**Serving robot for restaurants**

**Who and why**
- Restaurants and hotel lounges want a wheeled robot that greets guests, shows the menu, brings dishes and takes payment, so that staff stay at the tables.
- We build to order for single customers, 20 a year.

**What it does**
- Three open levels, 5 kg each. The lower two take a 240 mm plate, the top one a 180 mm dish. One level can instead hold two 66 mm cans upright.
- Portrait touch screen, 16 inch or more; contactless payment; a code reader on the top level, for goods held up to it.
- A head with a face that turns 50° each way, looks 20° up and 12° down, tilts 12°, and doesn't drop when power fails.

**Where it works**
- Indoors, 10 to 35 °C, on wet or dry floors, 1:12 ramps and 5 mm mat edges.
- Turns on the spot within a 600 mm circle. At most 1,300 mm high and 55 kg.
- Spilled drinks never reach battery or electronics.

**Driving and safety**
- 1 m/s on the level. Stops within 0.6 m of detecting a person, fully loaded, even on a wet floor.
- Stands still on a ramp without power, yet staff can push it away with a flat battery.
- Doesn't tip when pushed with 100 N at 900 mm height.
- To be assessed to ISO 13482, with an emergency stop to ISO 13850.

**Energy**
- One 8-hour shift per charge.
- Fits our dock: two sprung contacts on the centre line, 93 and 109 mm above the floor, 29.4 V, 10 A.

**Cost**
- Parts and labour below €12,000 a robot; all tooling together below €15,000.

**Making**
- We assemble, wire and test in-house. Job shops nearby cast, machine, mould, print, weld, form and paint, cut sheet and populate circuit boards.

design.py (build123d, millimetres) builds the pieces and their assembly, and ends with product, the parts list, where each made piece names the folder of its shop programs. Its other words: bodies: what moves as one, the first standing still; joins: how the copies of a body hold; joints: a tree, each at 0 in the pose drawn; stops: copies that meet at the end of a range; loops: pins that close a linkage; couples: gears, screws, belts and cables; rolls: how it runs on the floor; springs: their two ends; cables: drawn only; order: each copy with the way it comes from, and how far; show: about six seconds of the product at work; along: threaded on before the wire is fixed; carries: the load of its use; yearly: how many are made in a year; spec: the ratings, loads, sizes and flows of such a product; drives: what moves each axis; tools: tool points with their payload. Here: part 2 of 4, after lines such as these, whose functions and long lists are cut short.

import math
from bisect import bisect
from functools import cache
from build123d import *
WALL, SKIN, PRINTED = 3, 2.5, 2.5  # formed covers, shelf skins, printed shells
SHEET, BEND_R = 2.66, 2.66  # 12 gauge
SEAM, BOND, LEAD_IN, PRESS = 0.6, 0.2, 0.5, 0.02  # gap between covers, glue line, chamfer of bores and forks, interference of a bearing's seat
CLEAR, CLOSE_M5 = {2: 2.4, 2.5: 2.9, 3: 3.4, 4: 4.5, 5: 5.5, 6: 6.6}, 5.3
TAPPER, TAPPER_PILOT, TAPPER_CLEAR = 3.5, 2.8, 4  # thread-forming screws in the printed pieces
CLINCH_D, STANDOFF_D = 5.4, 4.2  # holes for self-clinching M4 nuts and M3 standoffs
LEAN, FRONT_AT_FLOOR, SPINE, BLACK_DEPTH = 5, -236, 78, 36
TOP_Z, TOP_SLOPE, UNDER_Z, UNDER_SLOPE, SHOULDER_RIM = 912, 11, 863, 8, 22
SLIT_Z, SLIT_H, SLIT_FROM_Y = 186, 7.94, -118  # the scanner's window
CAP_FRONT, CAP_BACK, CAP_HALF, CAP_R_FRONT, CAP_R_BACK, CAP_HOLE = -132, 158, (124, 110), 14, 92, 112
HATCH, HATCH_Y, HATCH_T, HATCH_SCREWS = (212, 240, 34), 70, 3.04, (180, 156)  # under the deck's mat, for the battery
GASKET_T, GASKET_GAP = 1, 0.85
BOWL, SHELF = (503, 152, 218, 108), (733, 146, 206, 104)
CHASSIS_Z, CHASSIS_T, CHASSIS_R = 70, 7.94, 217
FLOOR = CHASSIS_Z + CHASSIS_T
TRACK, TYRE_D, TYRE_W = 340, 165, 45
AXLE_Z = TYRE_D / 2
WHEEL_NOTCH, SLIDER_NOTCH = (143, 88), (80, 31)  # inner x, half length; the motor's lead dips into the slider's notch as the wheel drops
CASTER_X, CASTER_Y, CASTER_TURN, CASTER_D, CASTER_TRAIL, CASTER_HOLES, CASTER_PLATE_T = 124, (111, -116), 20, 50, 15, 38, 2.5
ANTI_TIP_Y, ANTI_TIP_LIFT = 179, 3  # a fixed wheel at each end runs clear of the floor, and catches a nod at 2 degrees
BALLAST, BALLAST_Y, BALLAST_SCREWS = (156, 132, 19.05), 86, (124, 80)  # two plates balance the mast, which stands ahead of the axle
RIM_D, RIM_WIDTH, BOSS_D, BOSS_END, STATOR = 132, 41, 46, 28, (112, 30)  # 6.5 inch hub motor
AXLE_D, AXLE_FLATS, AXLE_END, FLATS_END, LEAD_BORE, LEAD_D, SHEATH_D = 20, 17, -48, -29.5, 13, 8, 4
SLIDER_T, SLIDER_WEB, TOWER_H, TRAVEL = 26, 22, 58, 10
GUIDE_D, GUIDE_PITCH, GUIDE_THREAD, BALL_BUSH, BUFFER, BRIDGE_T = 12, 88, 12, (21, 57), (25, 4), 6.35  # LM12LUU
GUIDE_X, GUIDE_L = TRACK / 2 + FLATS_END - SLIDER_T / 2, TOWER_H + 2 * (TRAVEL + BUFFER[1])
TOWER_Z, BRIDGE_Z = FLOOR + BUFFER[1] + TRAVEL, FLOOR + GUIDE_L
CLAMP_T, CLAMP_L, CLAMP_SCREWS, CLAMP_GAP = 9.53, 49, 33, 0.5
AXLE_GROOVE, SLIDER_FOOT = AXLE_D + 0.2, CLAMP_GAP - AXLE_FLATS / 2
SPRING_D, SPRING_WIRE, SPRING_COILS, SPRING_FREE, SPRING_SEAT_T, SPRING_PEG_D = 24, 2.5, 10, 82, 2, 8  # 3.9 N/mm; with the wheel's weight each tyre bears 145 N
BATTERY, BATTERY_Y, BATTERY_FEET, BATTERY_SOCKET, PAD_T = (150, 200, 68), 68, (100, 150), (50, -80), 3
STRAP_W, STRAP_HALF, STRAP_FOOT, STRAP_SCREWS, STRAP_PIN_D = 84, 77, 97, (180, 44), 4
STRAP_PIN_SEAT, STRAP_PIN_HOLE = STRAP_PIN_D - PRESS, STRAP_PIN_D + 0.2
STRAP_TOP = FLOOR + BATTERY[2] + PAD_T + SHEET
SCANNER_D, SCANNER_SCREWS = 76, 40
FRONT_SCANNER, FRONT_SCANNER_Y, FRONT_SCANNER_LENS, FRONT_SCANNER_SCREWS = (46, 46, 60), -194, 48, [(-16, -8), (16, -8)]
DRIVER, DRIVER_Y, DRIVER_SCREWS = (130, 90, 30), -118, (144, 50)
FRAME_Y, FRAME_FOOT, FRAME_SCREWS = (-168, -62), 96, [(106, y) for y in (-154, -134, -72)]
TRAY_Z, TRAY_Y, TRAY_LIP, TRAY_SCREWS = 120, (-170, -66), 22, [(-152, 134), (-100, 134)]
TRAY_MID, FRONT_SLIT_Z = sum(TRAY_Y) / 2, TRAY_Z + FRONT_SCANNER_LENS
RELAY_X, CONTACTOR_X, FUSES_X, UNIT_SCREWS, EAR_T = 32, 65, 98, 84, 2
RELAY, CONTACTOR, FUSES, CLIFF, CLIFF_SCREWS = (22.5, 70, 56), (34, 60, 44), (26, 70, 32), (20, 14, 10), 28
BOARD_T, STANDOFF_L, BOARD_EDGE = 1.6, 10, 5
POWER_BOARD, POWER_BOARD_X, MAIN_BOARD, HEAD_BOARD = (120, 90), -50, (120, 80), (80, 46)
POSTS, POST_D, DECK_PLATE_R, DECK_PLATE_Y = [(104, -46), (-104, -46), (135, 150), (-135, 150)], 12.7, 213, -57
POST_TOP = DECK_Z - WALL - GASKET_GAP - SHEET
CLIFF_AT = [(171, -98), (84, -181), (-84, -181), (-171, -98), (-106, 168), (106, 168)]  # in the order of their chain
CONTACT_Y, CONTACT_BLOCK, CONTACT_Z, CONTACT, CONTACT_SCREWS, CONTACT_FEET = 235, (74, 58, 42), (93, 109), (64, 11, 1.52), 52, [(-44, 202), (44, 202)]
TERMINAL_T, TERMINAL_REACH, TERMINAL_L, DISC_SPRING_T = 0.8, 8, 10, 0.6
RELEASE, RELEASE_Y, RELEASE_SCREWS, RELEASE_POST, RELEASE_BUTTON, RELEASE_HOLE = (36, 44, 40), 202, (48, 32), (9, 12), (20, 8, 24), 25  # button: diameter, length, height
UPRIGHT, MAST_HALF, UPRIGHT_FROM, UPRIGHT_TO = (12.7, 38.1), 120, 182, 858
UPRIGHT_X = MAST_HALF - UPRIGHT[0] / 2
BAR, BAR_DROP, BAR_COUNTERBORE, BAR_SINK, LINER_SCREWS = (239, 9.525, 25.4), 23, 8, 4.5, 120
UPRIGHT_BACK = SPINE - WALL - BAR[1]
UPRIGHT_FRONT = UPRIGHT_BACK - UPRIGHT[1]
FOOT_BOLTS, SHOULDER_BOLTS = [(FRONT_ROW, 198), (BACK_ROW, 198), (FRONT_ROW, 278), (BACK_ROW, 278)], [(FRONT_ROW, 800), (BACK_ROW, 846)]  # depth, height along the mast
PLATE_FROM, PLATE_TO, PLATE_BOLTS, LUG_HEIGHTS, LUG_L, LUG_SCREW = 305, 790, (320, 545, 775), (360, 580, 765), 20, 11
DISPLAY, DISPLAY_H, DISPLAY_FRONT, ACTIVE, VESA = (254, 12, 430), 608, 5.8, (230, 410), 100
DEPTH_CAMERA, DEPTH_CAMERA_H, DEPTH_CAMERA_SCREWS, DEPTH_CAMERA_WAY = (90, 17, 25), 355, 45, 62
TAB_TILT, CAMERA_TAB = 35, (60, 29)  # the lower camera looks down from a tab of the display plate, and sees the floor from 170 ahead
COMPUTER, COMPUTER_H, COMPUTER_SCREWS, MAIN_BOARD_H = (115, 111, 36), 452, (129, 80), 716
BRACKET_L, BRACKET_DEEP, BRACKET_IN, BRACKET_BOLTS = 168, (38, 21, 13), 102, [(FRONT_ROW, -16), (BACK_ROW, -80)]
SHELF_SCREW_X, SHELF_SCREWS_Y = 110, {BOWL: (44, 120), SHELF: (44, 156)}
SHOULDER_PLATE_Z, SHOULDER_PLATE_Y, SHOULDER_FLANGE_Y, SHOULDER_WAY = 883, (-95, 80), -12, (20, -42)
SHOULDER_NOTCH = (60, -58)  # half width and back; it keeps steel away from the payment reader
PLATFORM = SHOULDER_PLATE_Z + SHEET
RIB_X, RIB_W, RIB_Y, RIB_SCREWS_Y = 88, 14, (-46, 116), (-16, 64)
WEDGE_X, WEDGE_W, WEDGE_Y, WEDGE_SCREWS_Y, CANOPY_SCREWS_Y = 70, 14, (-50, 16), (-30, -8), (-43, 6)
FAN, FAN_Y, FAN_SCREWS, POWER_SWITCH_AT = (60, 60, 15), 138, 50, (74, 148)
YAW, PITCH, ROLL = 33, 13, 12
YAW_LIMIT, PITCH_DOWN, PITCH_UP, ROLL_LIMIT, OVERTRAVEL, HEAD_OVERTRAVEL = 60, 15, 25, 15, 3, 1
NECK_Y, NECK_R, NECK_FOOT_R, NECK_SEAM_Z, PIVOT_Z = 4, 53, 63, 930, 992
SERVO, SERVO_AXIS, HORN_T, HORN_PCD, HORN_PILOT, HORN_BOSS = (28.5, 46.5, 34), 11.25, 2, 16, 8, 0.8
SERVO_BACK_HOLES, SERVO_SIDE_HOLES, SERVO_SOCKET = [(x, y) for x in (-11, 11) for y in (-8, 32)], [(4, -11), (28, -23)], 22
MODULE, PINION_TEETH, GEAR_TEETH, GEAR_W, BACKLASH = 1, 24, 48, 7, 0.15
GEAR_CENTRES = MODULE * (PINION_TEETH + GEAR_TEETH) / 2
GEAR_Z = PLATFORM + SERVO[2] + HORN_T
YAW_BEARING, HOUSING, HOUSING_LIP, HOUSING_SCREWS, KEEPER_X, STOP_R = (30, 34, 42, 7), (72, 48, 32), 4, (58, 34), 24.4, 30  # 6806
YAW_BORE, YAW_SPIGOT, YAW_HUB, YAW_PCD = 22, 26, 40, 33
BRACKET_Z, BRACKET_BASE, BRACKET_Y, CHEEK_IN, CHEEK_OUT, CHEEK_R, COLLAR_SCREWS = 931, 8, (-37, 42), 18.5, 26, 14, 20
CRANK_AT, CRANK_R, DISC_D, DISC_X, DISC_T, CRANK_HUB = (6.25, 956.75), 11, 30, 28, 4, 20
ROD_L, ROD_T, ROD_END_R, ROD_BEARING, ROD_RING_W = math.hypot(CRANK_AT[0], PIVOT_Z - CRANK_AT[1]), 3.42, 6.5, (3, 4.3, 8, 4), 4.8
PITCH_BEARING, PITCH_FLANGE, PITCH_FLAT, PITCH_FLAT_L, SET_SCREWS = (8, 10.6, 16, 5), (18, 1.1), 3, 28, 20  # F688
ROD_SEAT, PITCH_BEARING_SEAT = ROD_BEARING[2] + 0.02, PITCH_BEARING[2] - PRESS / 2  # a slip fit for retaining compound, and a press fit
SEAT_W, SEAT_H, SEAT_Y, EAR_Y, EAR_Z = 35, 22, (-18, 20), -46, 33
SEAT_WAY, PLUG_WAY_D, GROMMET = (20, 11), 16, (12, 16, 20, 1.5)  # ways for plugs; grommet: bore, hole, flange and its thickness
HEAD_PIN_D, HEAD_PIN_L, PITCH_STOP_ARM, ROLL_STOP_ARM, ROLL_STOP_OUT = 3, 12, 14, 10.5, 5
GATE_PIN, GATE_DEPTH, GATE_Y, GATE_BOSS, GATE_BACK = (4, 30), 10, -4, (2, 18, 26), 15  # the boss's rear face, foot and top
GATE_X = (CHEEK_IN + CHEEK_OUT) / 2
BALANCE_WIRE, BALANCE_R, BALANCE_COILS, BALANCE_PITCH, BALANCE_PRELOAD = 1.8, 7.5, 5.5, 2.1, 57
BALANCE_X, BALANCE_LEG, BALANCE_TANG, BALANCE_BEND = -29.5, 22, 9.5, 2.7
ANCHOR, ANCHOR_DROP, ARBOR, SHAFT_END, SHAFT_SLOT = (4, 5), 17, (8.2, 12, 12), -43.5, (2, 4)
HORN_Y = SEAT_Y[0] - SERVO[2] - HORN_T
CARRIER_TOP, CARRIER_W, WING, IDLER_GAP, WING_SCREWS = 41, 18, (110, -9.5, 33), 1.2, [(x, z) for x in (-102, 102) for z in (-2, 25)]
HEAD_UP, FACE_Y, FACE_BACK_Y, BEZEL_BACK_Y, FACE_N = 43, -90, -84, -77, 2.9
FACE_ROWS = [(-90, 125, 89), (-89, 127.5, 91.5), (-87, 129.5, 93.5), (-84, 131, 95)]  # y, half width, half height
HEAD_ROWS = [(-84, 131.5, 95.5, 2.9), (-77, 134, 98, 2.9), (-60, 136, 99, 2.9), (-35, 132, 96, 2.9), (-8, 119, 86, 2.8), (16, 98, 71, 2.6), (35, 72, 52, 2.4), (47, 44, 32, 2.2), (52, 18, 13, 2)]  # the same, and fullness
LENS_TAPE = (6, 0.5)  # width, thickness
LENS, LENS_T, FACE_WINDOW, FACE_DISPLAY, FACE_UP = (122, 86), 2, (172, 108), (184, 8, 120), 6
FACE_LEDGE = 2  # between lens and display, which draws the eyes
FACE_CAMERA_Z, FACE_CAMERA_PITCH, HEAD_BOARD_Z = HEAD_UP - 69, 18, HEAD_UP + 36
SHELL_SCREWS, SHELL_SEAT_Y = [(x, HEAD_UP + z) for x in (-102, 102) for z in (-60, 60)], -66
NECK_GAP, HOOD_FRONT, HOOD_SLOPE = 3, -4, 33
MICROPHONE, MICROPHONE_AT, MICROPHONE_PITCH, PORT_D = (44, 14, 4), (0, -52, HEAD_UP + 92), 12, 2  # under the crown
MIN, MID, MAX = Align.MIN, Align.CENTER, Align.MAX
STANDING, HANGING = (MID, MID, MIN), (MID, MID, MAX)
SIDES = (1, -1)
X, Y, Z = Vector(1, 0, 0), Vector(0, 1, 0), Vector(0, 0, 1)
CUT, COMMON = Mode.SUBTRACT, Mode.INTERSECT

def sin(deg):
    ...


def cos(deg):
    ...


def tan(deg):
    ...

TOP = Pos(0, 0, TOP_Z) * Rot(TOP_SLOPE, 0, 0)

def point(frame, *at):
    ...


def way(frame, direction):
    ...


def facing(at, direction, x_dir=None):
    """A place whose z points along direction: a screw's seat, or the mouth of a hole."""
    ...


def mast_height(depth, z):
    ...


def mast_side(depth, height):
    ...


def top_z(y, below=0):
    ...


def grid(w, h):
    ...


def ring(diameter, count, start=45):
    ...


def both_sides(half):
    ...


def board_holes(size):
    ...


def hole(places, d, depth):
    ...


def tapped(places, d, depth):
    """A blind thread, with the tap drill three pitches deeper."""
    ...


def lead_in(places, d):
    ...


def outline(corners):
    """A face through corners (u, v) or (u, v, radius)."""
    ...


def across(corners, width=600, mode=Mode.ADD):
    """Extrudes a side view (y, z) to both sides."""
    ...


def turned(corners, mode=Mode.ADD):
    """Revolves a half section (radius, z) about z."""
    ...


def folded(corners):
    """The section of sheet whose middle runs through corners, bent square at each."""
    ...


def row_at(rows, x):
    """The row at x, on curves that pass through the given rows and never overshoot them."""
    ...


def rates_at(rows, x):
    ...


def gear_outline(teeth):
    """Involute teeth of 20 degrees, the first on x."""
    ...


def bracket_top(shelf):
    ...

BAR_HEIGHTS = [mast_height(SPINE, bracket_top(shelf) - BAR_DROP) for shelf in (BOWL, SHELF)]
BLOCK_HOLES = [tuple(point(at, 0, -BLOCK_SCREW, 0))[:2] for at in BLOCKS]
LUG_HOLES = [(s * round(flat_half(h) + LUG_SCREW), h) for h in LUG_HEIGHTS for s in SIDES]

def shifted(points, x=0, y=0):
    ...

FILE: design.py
CASTERS = [(s * CASTER_X, y) for s in SIDES for y in CASTER_Y]
CASTER_PLATES = [Pos(x, y) * Rot(0, 0, math.copysign(CASTER_TURN, -x * y)) for x, y in CASTERS]
ANTI_TIPS = [Pos(0, end * ANTI_TIP_Y) for end in SIDES]
CASTER_BOLTS = [tuple(point(at, *bolt))[:2] for at in CASTER_PLATES + ANTI_TIPS for bolt in grid(CASTER_HOLES, CASTER_HOLES)]
BALLAST_BOLTS = shifted(grid(*BALLAST_SCREWS), 0, BALLAST_Y)
GUIDES = grid(2 * GUIDE_X, GUIDE_PITCH)
FRAME_BOLTS = [(s * x, y) for s in SIDES for x, y in FRAME_SCREWS]
STRAP_BOLTS = shifted(grid(*STRAP_SCREWS), 0, BATTERY_Y)
STRAP_PINS = [(s * STRAP_SCREWS[0] / 2, 0) for s in SIDES]  # they keep the scanner's heading when the battery is changed
DRIVER_BOLTS = shifted(grid(*DRIVER_SCREWS), 0, DRIVER_Y)
CLIFF_BOLTS = [(x + s * CLIFF_SCREWS / 2, y) for x, y in CLIFF_AT for s in SIDES]


def make_chassis_plate():
    with BuildPart() as plate:
        with BuildSketch():
            Circle(CHASSIS_R)
            for s in SIDES:
                (x1, y1), (x2, y2) = WHEEL_NOTCH, SLIDER_NOTCH
                half = [(250, y1), (x1, y1, 5), (x1, y2, 3), (x2, y2, 5)]
                add(outline([(s * x, y, *r) for x, y, *r in half] + [(s * x, -y, *r) for x, y, *r in half[::-1]]), mode=CUT)
            for d, places in ((5, CASTER_BOLTS + FRAME_BOLTS + STRAP_BOLTS), (6, BALLAST_BOLTS), (4, DRIVER_BOLTS + CONTACT_FEET), (3, CLIFF_BOLTS),
                              (STRAP_PIN_SEAT, shifted(STRAP_PINS, 0, BATTERY_Y)), (CLEAR[4], BLOCK_HOLES), (CLEAR[5], POSTS), (CLEAR[6], GUIDES), (8, CLIFF_AT), (12.5, shifted(grid(*BATTERY_FEET), 0, BATTERY_Y))):
                with Locations(*places):
                    Circle(d / 2, mode=CUT)
        extrude(amount=CHASSIS_T)
    return plate.part


def make_ballast_plate():
    with BuildPart() as plate:
        with BuildSketch():
            RectangleRounded(*BALLAST[:2], 8)
            with Locations(*grid(*BALLAST_SCREWS)):
                Circle(CLEAR[6] / 2, mode=CUT)
        extrude(amount=BALLAST[2])
    return plate.part


def make_side_frame_left():
    front, back = FRAME_Y
    x, z = MAST_HALF + SHEET / 2, FLOOR + SHEET / 2
    with BuildPart() as frame:
        extrude(Plane.XZ * folded([(FRAME_FOOT, z), (x, z), (x, 320)]), amount=250)
        across([(front, FLOOR), (back, FLOOR), (back, 146, 10), (*mast_side(UPRIGHT_BACK + 1, 236), 15), (*mast_side(UPRIGHT_BACK + 1, 290), 5),
                (*mast_side(UPRIGHT_FRONT + 1, 290), 5), (*mast_side(UPRIGHT_FRONT + 1, UPRIGHT_FROM + 4), 15), (front, 128, 15)], mode=COMMON)
        hole([(u, v, FLOOR + SHEET) for u, v in FRAME_SCREWS], CLEAR[5], SHEET)
        hole([facing((x + SHEET, *mast_side(*at)), X) for at in FOOT_BOLTS], CLEAR[5], 2 * SHEET)
        hole([facing((x + SHEET, *at), X) for at in TRAY_SCREWS], CLEAR[4], 2 * SHEET)
    return frame.part


def make_side_frame_right():
    with BuildPart() as frame:
        add(make_side_frame_left().mirror(Plane.YZ))
    return frame.part


UNIT_BOLTS = [(x, TRAY_MID + s * UNIT_SCREWS / 2) for x in (RELAY_X, CONTACTOR_X, FUSES_X) for s in SIDES]
POWER_BOARD_POSTS = shifted(board_holes(POWER_BOARD), POWER_BOARD_X, TRAY_MID)
FRONT_SCANNER_BOLTS = shifted(FRONT_SCANNER_SCREWS, 0, FRONT_SCANNER_Y)


def make_equipment_tray():
    """A tongue at its front edge carries the front scanner."""
    x, z = MAST_HALF - SHEET / 2, TRAY_Z - SHEET / 2
    tongue = [(FRONT_SCANNER[0] / 2 + 1, TRAY_MID), (FRONT_SCANNER[0] / 2 + 1, FRONT_SCANNER_Y - FRONT_SCANNER[1] / 2, 4)]
    with BuildPart() as tray:
        extrude(Plane.XZ.offset(-TRAY_Y[1]) * folded([(-x, TRAY_Z + TRAY_LIP), (-x, z), (x, z), (x, TRAY_Z + TRAY_LIP)]), amount=TRAY_Y[1] - TRAY_Y[0])
        extrude(Plane.XY.offset(TRAY_Z) * outline(both_sides(tongue)), amount=-SHEET)
        hole([(*at, TRAY_Z) for at in FRONT_SCANNER_BOLTS], CLEAR[3], SHEET)
        hole([facing((MAST_HALF, *at), X) for at in TRAY_SCREWS], CLINCH_D, 2 * MAST_HALF)
        hole([(*at, TRAY_Z) for at in UNIT_BOLTS], CLINCH_D, SHEET)
        hole([(*at, TRAY_Z) for at in POWER_BOARD_POSTS], STANDOFF_D, SHEET)
    return tray.part


SCANNER_BOLTS = grid(SCANNER_SCREWS, SCANNER_SCREWS)


def make_battery_strap():
    x, low, high = STRAP_HALF + SHEET / 2, FLOOR + SHEET / 2, STRAP_TOP - SHEET / 2
    with BuildPart() as strap:
        extrude(Plane.XZ * folded([(-STRAP_FOOT, low), (-x, low), (-x, high), (x, high), (x, low), (STRAP_FOOT, low)]), amount=STRAP_W / 2, both=True)
        hole([(*at, FLOOR + SHEET) for at in grid(*STRAP_SCREWS)], CLEAR[5], SHEET)
        hole([(*at, FLOOR + SHEET) for at in STRAP_PINS], STRAP_PIN_HOLE, SHEET)
        hole([(*at, STRAP_TOP) for at in SCANNER_BOLTS], CLEAR[3], SHEET)
    return strap.part


def make_battery_pad():
    with BuildPart() as pad:
        with BuildSketch():
            RectangleRounded(BATTERY[0] - 12, STRAP_W - 4, 4)
            with Locations(*SCANNER_BOLTS):
                Circle(5, mode=CUT)
        extrude(amount=PAD_T + 1)  # squeezed by a quarter
    return pad.part


def make_deck_post():
    length = POST_TOP - FLOOR
    with BuildPart() as post:
        extrude(hexagon(POST_D), amount=length)
        tapped([(0, 0, length)], 4, 12)
        tapped([facing((0, 0, 0), -Z)], 5, 10)
    return post.part


def hexagon(flats):
    return outline(ring(flats / cos(30), 6, 0))


HATCH_BOLTS = shifted(grid(*HATCH_SCREWS), 0, HATCH_Y)


def deck_plan(hatch_hole):
    """Battery and strap lift out through the middle; what is left spans the hatch's seam all round."""
    side, bay, strap, end = BATTERY[0] / 2 + 4, STRAP_FOOT + 2, STRAP_W / 2 + 8, BATTERY[1] / 2 + 4
    quarter = [(side, end, 8), (side, strap, 3), (bay, strap, 5)]
    with BuildSketch() as plan:
        Circle(DECK_PLATE_R)
        split(bisect_by=Plane.XZ.offset(-DECK_PLATE_Y), keep=Keep.BOTTOM)
        fillet(plan.vertices().group_by(Axis.Y)[0], 10)
        add(Pos(0, BATTERY_Y) * outline(both_sides(quarter + [(x, -y, r) for x, y, r in quarter[::-1]])), mode=CUT)
        for d, places in ((CLEAR[4], POSTS), (hatch_hole, HATCH_BOLTS)):
            with Locations(*places):
                Circle(d / 2, mode=CUT)
    return plan.sketch


def make_deck_plate():
    with BuildPart() as plate:
        extrude(deck_plan(CLINCH_D), amount=SHEET)
    return plate.part


def make_deck_gasket():
    """Deck and hatch are screwed down on it."""
    with BuildPart() as gasket:
        extrude(deck_plan(CLEAR[4]), amount=GASKET_T)
    return gasket.part


UPRIGHT_MID = UPRIGHT_BACK - UPRIGHT[1] / 2
SHELF_BOLTS = [(depth, mast_height(depth, bracket_top(shelf) + z)) for shelf in (BOWL, SHELF) for depth, z in BRACKET_BOLTS]


def make_upright():
    """Its tapped holes place all that the mast carries."""
    t, w = UPRIGHT
    with BuildPart() as upright:
        Box(t, w, UPRIGHT_TO - UPRIGHT_FROM, align=STANDING)
        hole([facing((t / 2, depth - UPRIGHT_MID, h - UPRIGHT_FROM), X) for depth, h in FOOT_BOLTS + SHELF_BOLTS + SHOULDER_BOLTS], 5, t)
        tapped([facing((0, -w / 2, h - UPRIGHT_FROM), -Y) for h in PLATE_BOLTS], 5, 11)
        tapped([facing((0, w / 2, h - UPRIGHT_FROM), Y) for h in BAR_HEIGHTS], 4, 9)
    return upright.part


def make_crossbar():
    with BuildPart() as bar:
        Box(*BAR, align=(MID, MIN, MID))
        ends = [facing((s * UPRIGHT_X, BAR[1], 0), Y) for s in SIDES]
        hole(ends, CLEAR[4], BAR[1])
        hole(ends, BAR_COUNTERBORE, BAR_SINK)
        hole([facing((s * LINER_SCREWS / 2, BAR[1], 0), Y) for s in SIDES], 4, BAR[1])
    return bar.part


PLATE_HOLES = [(s * UPRIGHT_X, h) for h in PLATE_BOLTS for s in SIDES]
VESA_HOLES = shifted(grid(VESA, VESA), 0, DISPLAY_H)
DEPTH_CAMERA_HOLES = [(s * DEPTH_CAMERA_SCREWS / 2, 0) for s in SIDES]
TAB_AXIS = Axis((0, PLATE_FROM - 2, -BEND_R), X)
TAB = Pos(TAB_AXIS.position) * Rot(TAB_TILT, 0, 0) * Pos(0, -CAMERA_TAB[1] / 2, BEND_R + SHEET)  # the middle of its front face
CAMERA_SEATS = [TAB, Pos(0, DEPTH_CAMERA_H, SHEET)]
COMPUTER_HOLES = shifted(grid(*COMPUTER_SCREWS), 0, COMPUTER_H)
MAIN_BOARD_POSTS = shifted(board_holes(MAIN_BOARD), 0, MAIN_BOARD_H)
PLATE_WAYS = [(0, DISPLAY_H, 60, 50), (DEPTH_CAMERA_WAY, DEPTH_CAMERA_H, 24, 24)]


def make_display_plate():
    with BuildPart() as plate:
        with BuildSketch():
            with Locations((0, (PLATE_FROM + PLATE_TO) / 2)):
                RectangleRounded(2 * MAST_HALF, PLATE_TO - PLATE_FROM, 5)
            for x, h in LUG_HOLES[::2]:
                with Locations((0, h)):
                    RectangleRounded(2 * x + 16, LUG_L + 2, 5)
            for x, h, w, l in PLATE_WAYS:
                with Locations((x, h)):
                    RectangleRounded(w, l, 8, mode=CUT)
            for d, places in ((CLEAR[5], PLATE_HOLES), (CLEAR[4], VESA_HOLES), (CLINCH_D, COMPUTER_HOLES), (STANDOFF_D, MAIN_BOARD_POSTS), (CLEAR[4] + 0.3, LUG_HOLES)):
                with Locations(*places):
                    Circle(d / 2, mode=CUT)
            with Locations((0, TAB_AXIS.position.Y)):
                Rectangle(*CAMERA_TAB, align=(MID, MIN))
        extrude(amount=SHEET)
        revolve(plate.faces().sort_by(Axis.Y)[0], TAB_AXIS, TAB_TILT)
        with Locations(TAB):
            Box(*CAMERA_TAB, SHEET, align=HANGING)
        hole([seat * Pos(*at) for seat in CAMERA_SEATS for at in DEPTH_CAMERA_HOLES], CLEAR[3], SHEET)
    return plate.part


BRACKET_HOLES = [((depth - SPINE) / cos(LEAN) + z * tan(LEAN), z) for depth, z in BRACKET_BOLTS]


def make_shelf_bracket_left():
    """Its origin lies on the liner's face, level with the flange's top."""
    x, (root, waist, tip), heel = MAST_HALF + SHEET / 2, BRACKET_DEEP, -SHEET - BEND_R - 1.5
    with BuildPart() as bracket:
        extrude(Plane.XZ * folded([(BRACKET_IN, -SHEET / 2), (x, -SHEET / 2), (x, -100)]), amount=200, both=True)
        across([(-10, 0), (BRACKET_L, 0), (BRACKET_L, -tip, 2), (20, -waist, 20), (-10, -root, 4), (-20, -90, 5), (-40, -90, 5), (-53, -26, 10), (-53, heel, 5), (-10, heel)], mode=COMMON)
        hole([facing((x + SHEET, *at), X) for at in BRACKET_HOLES], CLOSE_M5, 2 * SHEET)
        hole([(SHELF_SCREW_X, y) for y in sorted({*SHELF_SCREWS_Y[BOWL], *SHELF_SCREWS_Y[SHELF]})], CLINCH_D, SHEET)
    return bracket.part


def make_shelf_bracket_right():
    with BuildPart() as bracket:
        add(make_shelf_bracket_left().mirror(Plane.YZ))
    return bracket.part


HOUSING_BOLTS = shifted(grid(*HOUSING_SCREWS), 0, NECK_Y)
YAW_SERVO_BOLTS = shifted(SERVO_BACK_HOLES, 0, NECK_Y + GEAR_CENTRES)
RIB_BOLTS = [(s * RIB_X, y) for s in SIDES for y in RIB_SCREWS_Y]
WEDGE_BOLTS = [(s * WEDGE_X, y) for s in SIDES for y in WEDGE_SCREWS_Y]


def make_shoulder_plate():
    x, z, (front, back) = MAST_HALF + SHEET / 2, PLATFORM - SHEET / 2, SHOULDER_PLATE_Y
    bend, neck = SHOULDER_PLATE_Z - BEND_R - 2, MAST_HALF - BEND_R - 1.5
    with BuildPart() as plate:
        extrude(Plane.XZ * folded([(-x, 770), (-x, z), (x, z), (x, 770)]), amount=200, both=True)
        across([(front, PLATFORM), (back, PLATFORM), (back, bend), (SHOULDER_FLANGE_Y, bend), (SHOULDER_FLANGE_Y, 868, 3), (-84, 857, 25), (*mast_side(UPRIGHT_BACK, 788), 5),
                (*mast_side(UPRIGHT_FRONT + 1, 788), 5), (*mast_side(UPRIGHT_FRONT + 1, 858), 5), (front, 866, 5)], mode=COMMON)
        for s in SIDES:
            extrude(Plane.XY.offset(bend - 1) * outline([(s * neck, SHOULDER_FLANGE_Y), (s * 130, SHOULDER_FLANGE_Y), (s * 130, back + 1), (s * neck, back + 1)]), amount=12, mode=CUT)
        extrude(Plane.XY.offset(PLATFORM) * outline(both_sides([(SHOULDER_NOTCH[0], front - 1), (*SHOULDER_NOTCH, 6)])), amount=-SHEET, mode=CUT)
        hole([facing((x + SHEET, *mast_side(*at)), X) for at in SHOULDER_BOLTS], CLEAR[5], 2 * (x + SHEET))
        for d, places in ((CLEAR[4], HOUSING_BOLTS), (TAPPER_CLEAR, RIB_BOLTS + WEDGE_BOLTS), (YAW_BEARING[0], [(0, NECK_Y)]), (GROMMET[1], [SHOULDER_WAY])):
            hole([(*at, PLATFORM) for at in places], d, SHEET)
        with BuildSketch(Plane.XY.offset(PLATFORM)):  # the gears' mesh is set in these
            with Locations(*YAW_SERVO_BOLTS):
                SlotCenterToCenter(1.2, CLEAR[2.5], rotation=90)
        extrude(amount=-SHEET, mode=CUT)
    return plate.part


# Suspension and hub motors. In a wheel z points outward along the axle.


def slider_side():
    """A web over the axle, between two towers."""
    low, inner, outer, boss = TOWER_Z - AXLE_Z, (GUIDE_PITCH - SLIDER_T) / 2, (GUIDE_PITCH + SLIDER_T) / 2, CLAMP_L / 2
    return both_sides([(boss, SLIDER_FOOT, 2), (boss, low, 7), (outer, low, 1), (outer, low + TOWER_H, 1), (inner, low + TOWER_H, 1), (inner, SLIDER_WEB, 8)])


def make_wheel_slider():
    """Its origin lies on the axle."""
    groove, foot = AXLE_GROOVE / 2, SLIDER_FOOT
    towers = [(0, s * GUIDE_PITCH / 2, TOWER_Z + TOWER_H - AXLE_Z) for s in SIDES]
    with BuildPart() as slider:
        across(slider_side(), SLIDER_T)
        across(both_sides([(groove + LEAD_IN, foot), (groove, foot + LEAD_IN), (groove, AXLE_FLATS / 2)]), mode=CUT)
        hole(towers, BALL_BUSH[0], TOWER_H)
        lead_in(towers, BALL_BUSH[0])
        hole([(0, 0, SLIDER_WEB)], SPRING_PEG_D, SLIDER_WEB)
        tapped([facing((0, s * CLAMP_SCREWS / 2, foot), -Z) for s in SIDES], 5, 12)
    return slider.part


def make_axle_clamp():
    with BuildPart() as clamp:
        with BuildSketch():
            RectangleRounded(SLIDER_T, CLAMP_L, 3)
            with GridLocations(0, CLAMP_SCREWS, 1, 2):
                Circle(CLEAR[5] / 2, mode=CUT)
        extrude(amount=CLAMP_T)
    return clamp.part


def make_guide_bridge():
    """Ties a wheel's two posts together, and backs its spring."""
    with BuildPart() as bridge:
        with BuildSketch():
            SlotCenterToCenter(GUIDE_PITCH, SLIDER_T, rotation=90)
            Circle(SPRING_PEG_D / 2, mode=CUT)
            with GridLocations(0, GUIDE_PITCH, 1, 2):
                Circle(CLEAR[6] / 2, mode=CUT)
        extrude(amount=BRIDGE_T)
    return bridge.part


def make_spring_seat():
    """A peg below the flange, and above it a spigot for the spring."""
    peg, spigot, t = SPRING_PEG_D / 2 - BOND, SPRING_D / 2 - SPRING_WIRE - 0.3, SPRING_SEAT_T
    with BuildPart() as seat:
        turned([(0, -5), (peg - LEAD_IN, -5), (peg, LEAD_IN - 5), (peg, 0), (SPRING_D / 2, 0), (SPRING_D / 2, t), (spigot, t), (spigot, t + 5), (spigot - 1, t + 6), (0, t + 6)])
    return seat.part


def make_guide_post():
    """Bought."""
    r = GUIDE_D / 2 - 0.015
    with BuildPart() as post:
        turned([(0, 0), (r - LEAD_IN, 0), (r, LEAD_IN), (r, GUIDE_L - LEAD_IN), (r - LEAD_IN, GUIDE_L), (0, GUIDE_L)])
        hole([(0, 0, GUIDE_L), facing((0, 0, 0), -Z)], 6, GUIDE_THREAD)
    return post.part


def tube(bore, outside, length):
    with BuildPart() as part:
        Cylinder(outside / 2, length, align=STANDING)
        hole([(0, 0, length)], bore, length)
    return part.part


def make_wheel_stator():
    """Bought: the hub motor's axle, with winding, encoder, brake and the brake's release lever, whose insides aren't drawn"""
    r, (d, w) = AXLE_D / 2, STATOR
    with BuildPart() as stator:
        turned([(0, AXLE_END), (r - LEAD_IN, AXLE_END), (r, AXLE_END + LEAD_IN), (r, -w / 2), (d / 2, -w / 2), (d / 2, w / 2), (r, w / 2), (r, BOSS_END - 4), (0, BOSS_END - 4)])
        with Locations(*[(0, s * (AXLE_FLATS / 2 + 2), AXLE_END) for s in SIDES]):
            Box(AXLE_D, 4, FLATS_END - AXLE_END, align=STANDING, mode=CUT)
        hole([facing((0, 0, AXLE_END), -Z)], LEAD_BORE, -AXLE_END - w / 2)
    return stator.part


def make_wheel_rotor():
    """Bought: the hub motor's shell, with its magnets and bearings."""
    r, rim, boss, (d, w) = AXLE_D / 2 + 0.03, RIM_WIDTH / 2, BOSS_D / 2, STATOR
    with BuildPart() as rotor:
        turned([(r, -BOSS_END), (boss, -BOSS_END, 1), (boss, -rim), (RIM_D / 2, -rim), (RIM_D / 2, rim), (boss, rim), (boss, BOSS_END, 1), (0, BOSS_END), (0, BOSS_END - 3.95), (r, BOSS_END - 3.95),
                (r, w / 2 + 0.05), (d / 2 + 0.5, w / 2 + 0.05), (d / 2 + 0.5, -w / 2 - 0.05), (r, -w / 2 - 0.05)])
    return rotor.part


def make_tyre():
    """Bought, on the hub motor."""
    with BuildPart() as tyre:
        turned([(RIM_D / 2, -TYRE_W / 2), (TYRE_D / 2, -TYRE_W / 2, 8), (TYRE_D / 2, TYRE_W / 2, 8), (RIM_D / 2, TYRE_W / 2)])
    return tyre.part


CASTER_RACE_Z = CHASSIS_Z - CASTER_PLATE_T - 4


def top_plate():
    with BuildSketch(Plane.XY.offset(CHASSIS_Z)) as plate:
        RectangleRounded(CASTER_HOLES + 12, CASTER_HOLES + 12, 5)
        with GridLocations(CASTER_HOLES, CASTER_HOLES, 2, 2):
            Circle(CLEAR[5] / 2, mode=CUT)
    return plate.sketch


def make_caster_plate():
    with BuildPart() as plate:
        extrude(top_plate(), amount=-CASTER_PLATE_T)
        turned([(0, CHASSIS_Z - 1), (17, CHASSIS_Z - 1), (17, CASTER_RACE_Z), (5, CASTER_RACE_Z), (5, CASTER_RACE_Z - 6.1), (8, CASTER_RACE_Z - 6.1), (8, CASTER_RACE_Z - 8), (0, CASTER_RACE_Z - 8)])
    return plate.part


ANTI_TIP_AXLE = facing((0, 0, CASTER_D / 2 + ANTI_TIP_LIFT), X)


def make_anti_tip_fork():
    foot, crown = ANTI_TIP_AXLE.position.Z - 7, CHASSIS_Z - CASTER_PLATE_T
    with BuildPart() as fork:
        across(both_sides([(22, crown), (7, foot, 5)]), 26)
        Box(21, 100, crown, align=STANDING, mode=CUT)
        extrude(top_plate(), amount=-CASTER_PLATE_T)
        with Locations(ANTI_TIP_AXLE):
            Cylinder(3, 28)
    return fork.part


def make_caster_fork():
    axle_z, crown = CASTER_D / 2, CASTER_RACE_Z - 6
    with BuildPart() as fork:
        across([(-11, crown + 2), (-11, crown - 6, 5), (CASTER_TRAIL - 5, axle_z - 7, 5), (CASTER_TRAIL + 8, axle_z - 7, 5), (11, crown + 2)], 26)
        Box(21, 100, crown, align=STANDING, mode=CUT)
        with Locations((0, 0, crown)):
            Cylinder(18, 6, align=STANDING)
        hole([(0, 0, CASTER_RACE_Z)], 10.1, 6)
        with Locations(facing((0, CASTER_TRAIL, axle_z), X)):
            Cylinder(3, 28)
    return fork.part


def make_caster_wheel():
    with BuildPart() as wheel:
        turned([(3.05, -10.3), (8, -10.3), (8, -6), (17, -6), (17, -9.5), (CASTER_D / 2, -9.5, 4), (CASTER_D / 2, 9.5, 4), (17, 9.5), (17, 6), (8, 6), (8, 10.3), (3.05, 10.3)])
    return wheel.part


# Neck mechanism, with greased gears. Pieces that turn with the neck keep their height above the floor.

STOP_PIN_D = 6
STOP_PIN_SEAT = STOP_PIN_D - PRESS
STOP_ANGLE = YAW_LIMIT + OVERTRAVEL + 2 * math.degrees(math.asin(STOP_PIN_D / 2 / STOP_R))
STOP_PINS = [(s * STOP_R * sin(STOP_ANGLE), -STOP_R * cos(STOP_ANGLE)) for s in SIDES]
HOUSING_TOP = PLATFORM + HOUSING[2]

YAW_SPACER_L = HOUSING[2] - HOUSING_LIP - 2 * YAW_BEARING[3]
YAW_LIP_D = YAW_BEARING[2] - 3
YAW_BOLTS = ring(YAW_PCD, 4)
YAW_GROOVE = (28.6, 1.6)  # DIN 471 30


def make_yaw_housing():
    w, l, h = HOUSING
    with BuildPart() as housing:
        Box(w, l, h, align=STANDING)
        fillet(housing.edges().filter_by(Axis.Z), 4)
        hole([(0, 0, h)], YAW_BEARING[2], h - HOUSING_LIP)
        hole([(0, 0, h)], YAW_LIP_D, h)
        lead_in([(0, 0, h)], YAW_BEARING[2])
        tapped([(s * KEEPER_X, 0, h) for s in SIDES], 4, 9)
        hole([(*at, h) for at in STOP_PINS], STOP_PIN_SEAT, 8)
        hole([(*at, h) for at in STOP_PINS], STOP_PIN_D - 0.2, 9)
        tapped([facing((*at, 0), -Z) for at in grid(*HOUSING_SCREWS)], 4, 9)
    return housing.part


def make_yaw_spacer():
    return tube(YAW_BEARING[2] - 3.9, YAW_BEARING[2] - 0.2, YAW_SPACER_L)


def make_yaw_shaft():
    r, bore, groove, top = YAW_BEARING[0] / 2 - 0.015, YAW_BORE / 2, PLATFORM + HOUSING_LIP, BRACKET_Z + 3
    with BuildPart() as shaft:
        extrude(Plane.XY.offset(GEAR_Z) * gear_outline(GEAR_TEETH), amount=GEAR_W)
        turned([(0, PLATFORM + 0.5), (r - 0.5, PLATFORM + 0.5), (r, PLATFORM + 1), (r, groove - YAW_GROOVE[1]), (YAW_GROOVE[0] / 2, groove - YAW_GROOVE[1]), (YAW_GROOVE[0] / 2, groove), (r, groove), (r, HOUSING_TOP),
                (r + 1.7, HOUSING_TOP), (r + 1.7, GEAR_Z), (YAW_HUB / 2, GEAR_Z), (YAW_HUB / 2, BRACKET_Z), (YAW_SPIGOT / 2 - 0.02, BRACKET_Z), (YAW_SPIGOT / 2 - 0.02, top - 0.5), (YAW_SPIGOT / 2 - 0.5, top), (0, top)])
        hole([(0, 0, top)], 2 * bore, top - PLATFORM)
        tapped([(*at, BRACKET_Z) for at in YAW_BOLTS], 3, 5.5)
    return shaft.part


HORN_BOLTS = ring(HORN_PCD, 4)
PINION_COUNTERBORE, PINION_SINK = 4.2, 2  # the screws' heads lie flush, as neck bracket and collar swing over them


def make_yaw_pinion():
    with BuildPart() as pinion:
        extrude(gear_outline(PINION_TEETH), amount=GEAR_W)
        hole([(0, 0, GEAR_W)], HORN_PILOT, GEAR_W)
        hole([(*at, GEAR_W) for at in HORN_BOLTS], CLEAR[2], GEAR_W)
        hole([(*at, GEAR_W) for at in HORN_BOLTS], PINION_COUNTERBORE, PINION_SINK)
    return pinion.part


PITCH_SERVO_BOLTS = [(CRANK_AT[0] + y, CRANK_AT[1] - x) for x, y in SERVO_BACK_HOLES]
PITCH_SERVO_SINK, SERVO_COUNTERBORE = 3, 5
PLUG_WAY = facing((-CHEEK_OUT, CRANK_AT[0] + SERVO_SOCKET, CRANK_AT[1]), -X)
COLLAR_Z = BRACKET_Z + BRACKET_BASE / 2
HEAD_PIN_SEAT = HEAD_PIN_D - PRESS
# The seat's underside meets two pins in the left cheek, and the carrier's rear leg two in the seat, a degree past each limit.
PITCH_STOPS = [tuple(point(Pos(0, 0, PIVOT_Z) * Rot(-s * (limit + HEAD_OVERTRAVEL), 0, 0), 0, s * PITCH_STOP_ARM, -(SEAT_H + HEAD_PIN_D) / 2))[1:] for s, limit in zip(SIDES, (PITCH_UP, PITCH_DOWN))]
ROLL_STOPS = [facing(point(Rot(0, s * (ROLL_LIMIT + HEAD_OVERTRAVEL), 0), s * (CARRIER_W + HEAD_PIN_D) / 2, SEAT_Y[1], ROLL_STOP_ARM), Y) for s in SIDES]

# Two upright pins in the cheeks meet the carrier's shoulders once nod and roll together reach 16 degrees, before the chin reaches the cap.
GATE_SEAT, GATE_MOUTHS = GATE_PIN[0] - PRESS, [Pos(s * GATE_X, GATE_Y, PIVOT_Z + GATE_BOSS[2]) for s in SIDES]
ANCHOR_SEAT = facing((-CHEEK_OUT, BALANCE_R + (BALANCE_WIRE + ANCHOR[0]) / 2, PIVOT_Z - ANCHOR_DROP), -X)


def make_neck_bracket():
    (front, back), base, (boss, foot, top) = BRACKET_Y, BRACKET_Z + BRACKET_BASE, GATE_BOSS
    with BuildPart() as bracket:
        across([(front, BRACKET_Z), (back, BRACKET_Z), (back, CRANK_AT[1] + 17, 4), (boss, PIVOT_Z + foot, 10), (boss, PIVOT_Z + top, 2), (-CHEEK_R, PIVOT_Z + top, 4),
                (-CHEEK_R, base, 10), (front, base)], 2 * CHEEK_OUT)
        with Locations((0, 0, base)):
            Box(2 * CHEEK_IN, 100, 100, align=STANDING, mode=CUT)
        hole([facing((CHEEK_OUT, 0, PIVOT_Z), X)], PITCH_BEARING_SEAT, 2 * CHEEK_OUT)
        lead_in([facing((s * CHEEK_OUT, 0, PIVOT_Z), s * X) for s in SIDES], PITCH_BEARING_SEAT)
        hole([facing((CHEEK_OUT, *CRANK_AT), X)], CRANK_HUB + 1, CHEEK_OUT)
        servo = [facing((-CHEEK_OUT, *at), -X) for at in PITCH_SERVO_BOLTS]
        hole(servo, CLEAR[2.5], CHEEK_OUT)
        hole(servo, SERVO_COUNTERBORE, PITCH_SERVO_SINK)
        hole([PLUG_WAY], PLUG_WAY_D, CHEEK_OUT)
        lead_in([PLUG_WAY], PLUG_WAY_D)
        hole([facing((CHEEK_OUT, *at), X) for at in PITCH_STOPS], HEAD_PIN_SEAT, CHEEK_OUT)
        hole(GATE_MOUTHS, GATE_SEAT, GATE_DEPTH)
        hole(GATE_MOUTHS, GATE_PIN[0] - 0.2, GATE_DEPTH + 1)
        hole([ANCHOR_SEAT], 3, CHEEK_OUT)
        hole([(0, 0, base)], YAW_SPIGOT, BRACKET_BASE)
        lead_in([facing((0, 0, BRACKET_Z), -Z)], YAW_SPIGOT)
        hole([(*at, base) for at in YAW_BOLTS], CLEAR[3], BRACKET_BASE)
        hole([(0, -STOP_R, base)], STOP_PIN_SEAT, BRACKET_BASE)
        tapped([facing((s * CHEEK_OUT, y * COLLAR_SCREWS / 2, COLLAR_Z), s * X) for s in SIDES for y in SIDES], 3, 7)
    return bracket.part


CRANK_L, CRANK_COUNTERBORE, CRANK_SINK = DISC_X + DISC_T - (SERVO[2] + HORN_T - CHEEK_IN), 4.2, 3.5


def make_pitch_crank():
    """Its origin lies on the servo's horn."""
    with BuildPart() as crank:
        turned([(0, 0), (CRANK_HUB / 2, 0), (CRANK_HUB / 2, CRANK_L - DISC_T), (DISC_D / 2, CRANK_L - DISC_T), (DISC_D / 2, CRANK_L), (0, CRANK_L)])
        hole([(0, 0, CRANK_L)], HORN_PILOT, CRANK_L)
        hole([(*at, CRANK_L) for at in HORN_BOLTS], CLEAR[2], CRANK_L)
        hole([(*at, CRANK_L) for at in HORN_BOLTS], CRANK_COUNTERBORE, CRANK_SINK)
        hole([(0, s * CRANK_R, CRANK_L) for s in SIDES], 3, DISC_T)
    return crank.part


SHAFT_GROOVE = (6, 0.75)  # DIN 6799 6
BEARING_OUT = CHEEK_OUT + PITCH_FLANGE[1]


def make_pitch_shaft():
    """Along z, with the upper link disc at one end and a slot for the balance spring in the other."""
    r, groove = PITCH_BEARING[0] / 2 - 0.015, -BEARING_OUT - 0.1
    with BuildPart() as shaft:
        turned([(0, SHAFT_END), (r - 0.5, SHAFT_END), (r, SHAFT_END + 0.5), (r, groove - SHAFT_GROOVE[1]), (SHAFT_GROOVE[0] / 2, groove - SHAFT_GROOVE[1]), (SHAFT_GROOVE[0] / 2, groove), (r, groove),
                (r, BEARING_OUT), (r + 1.2, BEARING_OUT), (r + 1.2, DISC_X), (DISC_D / 2, DISC_X), (DISC_D / 2, DISC_X + DISC_T), (0, DISC_X + DISC_T)])
        with Locations((-PITCH_FLAT, 0, 0)):
            Box(2, 2 * r, PITCH_FLAT_L, align=(MAX, MID, MID), mode=CUT)
        with BuildSketch(Plane.YZ):
            with Locations((0, SHAFT_END)):
                SlotOverall(2 * SHAFT_SLOT[1], SHAFT_SLOT[0], rotation=90)
        extrude(amount=r, both=True, mode=CUT)
        hole([(0, s * CRANK_R, DISC_X + DISC_T) for s in SIDES], 3, DISC_T)
    return shaft.part


BALANCE_HOOK = math.degrees(math.asin(BALANCE_BEND / (BALANCE_R - BALANCE_BEND)))
BALANCE_WOUND = 360 * BALANCE_COILS + 90 - PITCH - BALANCE_HOOK


@cache
def balance_path():
    """The leg, left-hand coils that a nod winds tighter, and a tang across them."""
    height = BALANCE_PITCH * BALANCE_WOUND / 360
    with BuildLine() as path:
        coils = Helix(BALANCE_PITCH, height, BALANCE_R, lefthand=True)
        Line(coils @ 0 + Y * BALANCE_LEG, coils @ 0)
        bend = JernArc(coils @ 1, (coils @ 1).cross(Z), BALANCE_BEND, -90 - BALANCE_HOOK)
        Line(bend @ 1, bend @ 1 + (bend % 1) * BALANCE_TANG)
    return path.wire()


def make_balance_spring():
    path = balance_path()
    with BuildPart() as spring:
        with BuildSketch(Plane(path @ 0, z_dir=path % 0)):
            Circle(BALANCE_WIRE / 2)
        sweep(path=path, is_frenet=True)
    return spring.part


def make_pitch_rod():
    with BuildPart() as rod:
        with BuildSketch():
            SlotCenterToCenter(ROD_L, 2 * ROD_END_R)
            with GridLocations(ROD_L, 0, 2, 1):
                Circle(ROD_SEAT / 2, mode=CUT)
        extrude(amount=ROD_T)
    return rod.part


ROLL_SERVO_BOLTS = [(HORN_Y + HORN_T - z, y) for y, z in SERVO_SIDE_HOLES]


def make_pitch_seat():
    """Its origin lies where the pitch and roll axes cross."""
    (front, back), h = SEAT_Y, SEAT_H / 2
    with BuildPart() as seat:
        across([(back, -h, 2), (back, h, 2), (front - 3, h, 7), (front - 3, EAR_Z, 3), (EAR_Y, EAR_Z, 3), (EAR_Y, -2, 3), (front - 8, -h, 10)], SEAT_W)
        with Locations((0, front)):
            Box(SERVO[0], 40, 100, align=(MID, MAX, MID), mode=CUT)
        hole([facing((SEAT_W / 2, 0, 0), X)], PITCH_BEARING[0], SEAT_W)
        lead_in([facing((SEAT_W / 2, 0, 0), X)], PITCH_BEARING[0])
        hole([facing((SEAT_W / 2, *at), X) for at in ROLL_SERVO_BOLTS], CLEAR[2.5], SEAT_W)
        hole([(s * SET_SCREWS / 2, 0, h) for s in SIDES], 4, h)
        with Locations((0, front)):  # the leads are laid in here, and the servo closes it
            Box(*SEAT_WAY, 100, align=(MID, MIN, MID), mode=CUT)
        hole(ROLL_STOPS, HEAD_PIN_SEAT, HEAD_PIN_L - ROLL_STOP_OUT)
        hole(ROLL_STOPS, HEAD_PIN_D - 0.2, HEAD_PIN_L - ROLL_STOP_OUT + 1)
        tapped([facing((0, back, 0), Y)], 5, 9.5)
    return seat.part


IDLER_BUSH = (6, 8, 12, 1)  # bore, outside, flange and its thickness
CARRIER_BACK = SEAT_Y[1] + IDLER_GAP


def gate_shoulder():
    """The carrier's left shoulder; its slanted edge runs from where the pin stands at full roll to where it stands at full nod."""
    limit, tip = PITCH_DOWN + HEAD_OVERTRAVEL, GATE_X + 1
    rolled, nodded = Vector(GATE_X / cos(limit) - CARRIER_TOP * tan(limit), GATE_Y), Vector(GATE_X, GATE_Y / cos(limit) + CARRIER_TOP * tan(limit))
    along = (nodded - rolled).normalized()
    start = rolled + Z.cross(along) * (GATE_PIN[0] / 2 / cos(limit))
    edge = lambda x: start.Y + (x - start.X) * along.Y / along.X
    return [(CARRIER_W / 2, edge(CARRIER_W / 2)), (tip, edge(tip), 1), (tip, GATE_BACK, 1)]


def make_head_carrier():
    front, back, top, (half, low, high) = HORN_Y - SHEET / 2, CARRIER_BACK + SHEET / 2, CARRIER_TOP - SHEET / 2, WING
    with BuildPart() as carrier:
        extrude(Plane.YZ * folded([(front, 0), (front, top), (back, top), (back, -9)]), amount=CARRIER_W / 2, both=True)
        extrude(Plane.XY.offset(CARRIER_TOP) * outline(both_sides(gate_shoulder())), amount=-SHEET)
        extrude(Plane.XZ.offset(-HORN_Y) * outline([(half, low, 6), (half, high, 6), (-half, high, 6), (-half, low, 6)]), amount=SHEET)
        for d, places in ((HORN_PILOT + 0.2, [(0, 0)]), (CLEAR[2], HORN_BOLTS), (TAPPER_CLEAR, WING_SCREWS)):
            hole([facing((x, HORN_Y, z), Y) for x, z in places], d, SHEET)
        hole([facing((0, CARRIER_BACK + SHEET, 0), Y)], IDLER_BUSH[1], SHEET)
    return carrier.part


def make_servo_case():
    """Bought. The output's axis is z, the front face at z = 0."""
    w, l, h = SERVO
    with BuildPart() as case:
        with Locations((0, -SERVO_AXIS)):
            Box(w, l, h, align=(MID, MIN, MAX))
        chamfer(case.edges().filter_by(Axis.Z), 1.2)
        hole([(0, 0)], 21, HORN_T + 0.2)
        hole([(0, 0)], 8.05, 10)
        hole([facing((*at, -h), -Z) for at in SERVO_BACK_HOLES], 2.5, 5)
        hole([facing((s * w / 2, *at), s * X) for s in SIDES for at in SERVO_SIDE_HOLES], 2.5, 4)
        hole([facing((0, SERVO_SOCKET, -h), -Z), facing((0, l - SERVO_AXIS, 8 - h), Y)], 7, 3)  # sockets
    return case.part


def make_servo_horn():
    with BuildPart() as horn:
        turned([(0, -10), (4, -10), (4, -HORN_T), (10.25, -HORN_T), (10.25, HORN_T), (HORN_PILOT / 2 - 0.03, HORN_T), (HORN_PILOT / 2 - 0.03, HORN_T + HORN_BOSS), (0, HORN_T + HORN_BOSS)])
        hole([(*at, HORN_T) for at in HORN_BOLTS], 2, 2 * HORN_T)
    return horn.part


# Neck covers and head


def make_neck_foot():
    """Flares from the collar into the sloping cap."""
    lip = 1  # in place of a feather edge
    sections = []
    for share in (0, 0.06, 0.18, 0.36, 0.62, 1):
        r = NECK_R + (NECK_FOOT_R - NECK_R) * (1 - share) ** 3
        low = top_z(NECK_Y, -lip)
        plane = Pos(0, NECK_Y, low + (NECK_SEAM_Z - low) * share) * Rot(TOP_SLOPE * (1 - share), 0, 0)
        sections.append(plane * Wire.make_circle(r))
    with BuildPart() as foot:
        add(Solid.make_loft(sections))
        extrude(Face(sections[0]), amount=lip, dir=way(TOP, -Z))
        with Locations(TOP * Pos(0, NECK_Y)):
            Cylinder(CAP_HOLE / 2 - 0.3, 2, align=HANGING)
        hole([(0, NECK_Y, NECK_SEAM_Z + 1)], 2 * (NECK_R - PRINTED), 50)
    return foot.part


COLLAR_SEAT_X = CHEEK_OUT + 4


def make_collar_left():
    low, inner = NECK_SEAM_Z + 1, NECK_R - PRINTED
    with BuildPart() as collar:
        with BuildSketch(Plane.XZ):
            with BuildLine():
                Polyline((NECK_R, PIVOT_Z), (NECK_R, low), (inner, low), (inner, PIVOT_Z))
                CenterArc((0, PIVOT_Z), inner, 0, 60)
                CenterArc((0, PIVOT_Z), NECK_R, 0, 60)
                Line(*[(r * cos(60), PIVOT_Z + r * sin(60)) for r in (inner, NECK_R)])
            make_face()
        revolve(axis=Axis.Z)
        split(bisect_by=Plane.YZ.offset(SEAM / 4), keep=Keep.TOP)
        split(bisect_by=Plane(Pos(0, 0, PIVOT_Z + HOOD_FRONT) * Rot(HOOD_SLOPE, 0, 0)), keep=Keep.BOTTOM)
        with Locations((CHEEK_OUT, 0, low)):
            Box(inner - CHEEK_OUT - 1.5, COLLAR_SCREWS + 10, 2 * (COLLAR_Z - low) + 1.5, align=(MIN, MID, MIN))
        with Locations((CHEEK_OUT + 10, 0, low)):
            Box(inner - CHEEK_OUT - 9.5, COLLAR_SCREWS + 6, 2 * (COLLAR_Z - low) + 1.5, align=(MIN, MID, MIN))
        seats = [facing((NECK_R, s * COLLAR_SCREWS / 2, COLLAR_Z), X) for s in SIDES]
        hole(seats, CLEAR[3], NECK_R)
        hole(seats, 6, NECK_R - COLLAR_SEAT_X)
    return collar.part


def make_collar_right():
    with BuildPart() as collar:
        add(make_collar_left().mirror(Plane.YZ))
    return collar.part


def oval(y, half_width, half_height, fullness=FACE_N):
    """A section of the head, across y."""
    turns = list(range(0, 360, 10))
    radius = lambda t: (abs(cos(t)) ** fullness + abs(sin(t)) ** fullness) ** (-1 / fullness)
    return Wire([Edge.make_spline([Vector(half_width * radius(t) * cos(t), y, HEAD_UP + half_height * radius(t) * sin(t)) for t in turns], periodic=True, parameters=[*turns, 360])])


def head_section(y, inset):
    (_, w, h, n), (_, widens, rises, _) = row_at(HEAD_ROWS, y), rates_at(HEAD_ROWS, y)
    return oval(y, w - inset * math.hypot(1, widens), h - inset * math.hypot(1, rises), n)


@cache
def head_form(inset):
    """The rear shell's outer shape, or the room inset under it."""
    end = HEAD_ROWS[-1][0] - inset
    return Solid.make_loft([head_section(y, inset) for y in (BEZEL_BACK_Y - inset, -65, -50, -35, -20, -5, 8, 20, 30, 38, 44, (44 + end) / 2 + 0.5, end)])


def make_face_plate():
    inside = FACE_Y + LENS_T + FACE_LEDGE
    with BuildPart() as plate:
        add(Solid.make_loft([oval(*row) for row in FACE_ROWS]))
        extrude(Face(oval(FACE_Y, LENS[0] + 0.4, LENS[1] + 0.4)), amount=LENS_T + LENS_TAPE[1], dir=Y, mode=CUT)
        extrude(Face(oval(inside, LENS[0] + 1, LENS[1] + 1)), amount=5, dir=Y, mode=CUT)
        with BuildSketch(Plane.XZ.offset(-inside)):
            with Locations((0, HEAD_UP + FACE_UP)):
                RectangleRounded(*FACE_WINDOW, 2)
            with Locations((0, FACE_CAMERA_Z)):
                Circle(3.5)
                with GridLocations(2 * FACE_CAMERA_PITCH, 0, 2, 1):
                    Circle(2)
        extrude(amount=FACE_LEDGE, mode=CUT)
        for places, end, d in ((WING_SCREWS, HORN_Y - SHEET, 9), (SHELL_SCREWS, SHELL_SEAT_Y, 8)):
            with Locations(*[facing((x, end, z), Y) for x, z in places]):
                Cylinder(d / 2, end - inside, align=HANGING)
            hole([facing((x, end, z), Y) for x, z in places], TAPPER_PILOT, 13)
    return plate.part


def make_head_bezel():
    with BuildPart() as bezel:
        add(Solid.make_loft([head_section(y, 0) for y in (FACE_BACK_Y, (FACE_BACK_Y + BEZEL_BACK_Y) / 2, BEZEL_BACK_Y)]))
        extrude(Face(oval(FACE_BACK_Y, LENS[0] + 3, LENS[1] + 3)), amount=BEZEL_BACK_Y - FACE_BACK_Y, dir=Y, mode=CUT)
    return bezel.part


def make_head_shell():
    with BuildPart() as shell:
        add(head_form(0))
        add(head_form(PRINTED), mode=CUT)
        for x, z in SHELL_SCREWS:  # screw wells
            with BuildPart():
                with Locations(facing((x, SHELL_SEAT_Y, z), Y)):
                    Cylinder(6.5, 100, align=STANDING)
                add(head_form(PRINTED / 2), mode=COMMON)
        with BuildPart():
            with Locations(MICROPHONE_AT):
                Box(MICROPHONE[0] + 6, MICROPHONE[1] + 4, 20, align=STANDING)
            add(head_form(PRINTED / 2), mode=COMMON)
        hole([Pos(MICROPHONE_AT) * Pos((k - 1.5) * MICROPHONE_PITCH, 0, 20) for k in range(4)], PORT_D, 20)
        hole([facing((x, 40, z), Y) for x, z in SHELL_SCREWS], 8.5, 40 - SHELL_SEAT_Y - 3)
        hole([facing((x, 40, z), Y) for x, z in SHELL_SCREWS], TAPPER_CLEAR, 40 - SHELL_SEAT_Y)
        add(Rot(5, 0, 0) * neck_room(NECK_R + NECK_GAP, PITCH_UP - 5), mode=CUT)
    return shell.part


def neck_room(r, spread):
    """What the neck sweeps as the head leans, open toward the front."""
    with BuildPart() as room:
        with BuildSketch(Plane.XZ):
            with BuildLine():
                top = CenterArc((0, 0), r, 20, 70)
                Polyline(top @ 0, (r * cos(20) + (r * sin(20) + 75) * tan(spread), -75), (0, -75), top @ 1)
            make_face()
        revolve(axis=Axis.Z)
        extrude(Plane.XZ * outline([(s * (r * cos(20) + (r * sin(20) - z) * tan(spread) - 0.5), z) for s, z in ((1, -74), (1, 0), (-1, 0), (-1, -74))]), amount=100)
    return room.part


def make_face_lens():
    with BuildPart() as lens:
        extrude(Face(Plane.XZ.location.inverse() * oval(0, *LENS)), amount=LENS_T, dir=Z)
    return lens.part


def make_lens_tape():
    """Adhesive foam, so that lens and face plate can grow apart."""
    width, t = LENS_TAPE
    with BuildPart() as tape:
        for inset, mode in ((0, Mode.ADD), (width, CUT)):
            extrude(Face(Plane.XZ.location.inverse() * oval(0, LENS[0] - inset, LENS[1] - inset)), amount=t, dir=Z, mode=mode)
    return tape.part


# Boards, bare


def bare_board(size):
    with BuildPart() as board:
        with BuildSketch():
            Rectangle(*size)
            with Locations(*board_holes(size)):
                Circle(1.6, mode=CUT)
        extrude(amount=BOARD_T)
    return board.part


def make_power_board():
    return bare_board(POWER_BOARD)


def make_main_board():
    return bare_board(MAIN_BOARD)


def make_head_board():
    return bare_board(HEAD_BOARD)


# Bought units, drawn by their outsides


def block(w, l, h, radius=2):
    with BuildPart() as unit:
        Box(w, l, h, align=STANDING)
        fillet(unit.edges().filter_by(Axis.Z), radius)
    return unit.part


def eared(size, screws, d=4, sockets=()):
    """A case on a base plate with screw holes; sockets are (x, y, z, direction) on its walls."""
    with BuildPart() as unit:
        add(block(*size))
        add(block(max(size[0], 2 * max(x for x, _ in screws) + 2.5 * d), max(size[1], 2 * max(y for _, y in screws) + 2.5 * d), EAR_T))
        hole([(*at, EAR_T) for at in screws], CLEAR[d], EAR_T)
        for *at, direction in sockets:
            with Locations(facing(at, direction, Z)):
                Box(9, 13, 6, align=HANGING, mode=CUT)
    return unit.part


def make_battery():
    with BuildPart() as pack:
        add(block(*BATTERY, 8))
        with Locations(*grid(*BATTERY_FEET)):
            Cylinder(6, 5, align=HANGING)
        with Locations((*BATTERY_SOCKET, BATTERY[2])):
            Box(24, 12, 10, mode=CUT)
    return pack.part


def make_brake_release():
    """Pressed once, its button pulls both brakes' cables and latches; pressed again, it lets them go. The inside isn't drawn"""
    d, length, height = RELEASE_BUTTON
    with BuildPart() as release:
        add(eared(RELEASE, grid(*RELEASE_SCREWS)))
        with Locations(facing((0, RELEASE[1] / 2, height), Y)):
            Cylinder(d / 2, length, align=STANDING)
    return release.part


def make_ring_terminal():
    """Its crimp barrel stands square to the ring."""
    with BuildPart() as terminal:
        with BuildSketch():
            Circle(3.5)
            Rectangle(TERMINAL_REACH, 4.6, align=(MIN, MID))
            Circle(1.6, mode=CUT)
        extrude(amount=TERMINAL_T)
        with Locations((TERMINAL_REACH, 0)):
            Cylinder(2.3, TERMINAL_L, align=STANDING)
    return terminal.part


def make_scanner():
    lens = SLIT_Z - STRAP_TOP
    with BuildPart() as scanner:
        turned([(0, 0), (SCANNER_D / 2, 0), (SCANNER_D / 2, lens - 12), (SCANNER_D / 2 - 4, lens - 10), (SCANNER_D / 2 - 4, lens + 9, 4), (0, lens + 9)])
        hole([facing((*at, 0), -Z) for at in SCANNER_BOLTS], 3, 7)
    return scanner.part


def make_front_scanner():
    w, l, h = FRONT_SCANNER
    with BuildPart() as scanner:
        add(block(w, l, FRONT_SCANNER_LENS - 10, 4))
        turned([(0, 1), (w / 2 - 2, 1), (w / 2 - 2, FRONT_SCANNER_LENS - 10), (w / 2 - 4, h, 3), (0, h)])
        hole([facing((*at, 0), -Z) for at in FRONT_SCANNER_SCREWS], 3, 7)
    return scanner.part


def make_fan():
    w, _, h = FAN
    with BuildPart() as fan:
        add(block(*FAN, 4))
        hole([(0, 0, h)], w - 3, h)
        with Locations((0, 0, h / 2)):
            Cylinder(11, h - 2)
            with PolarLocations(w / 4 + 3, 7):
                Box(w / 2 - 8, 10, 1.2, rotation=(40, 0, 0))
        hole([(*at, h) for at in grid(FAN_SCREWS, FAN_SCREWS)], 3, h)
    return fan.part
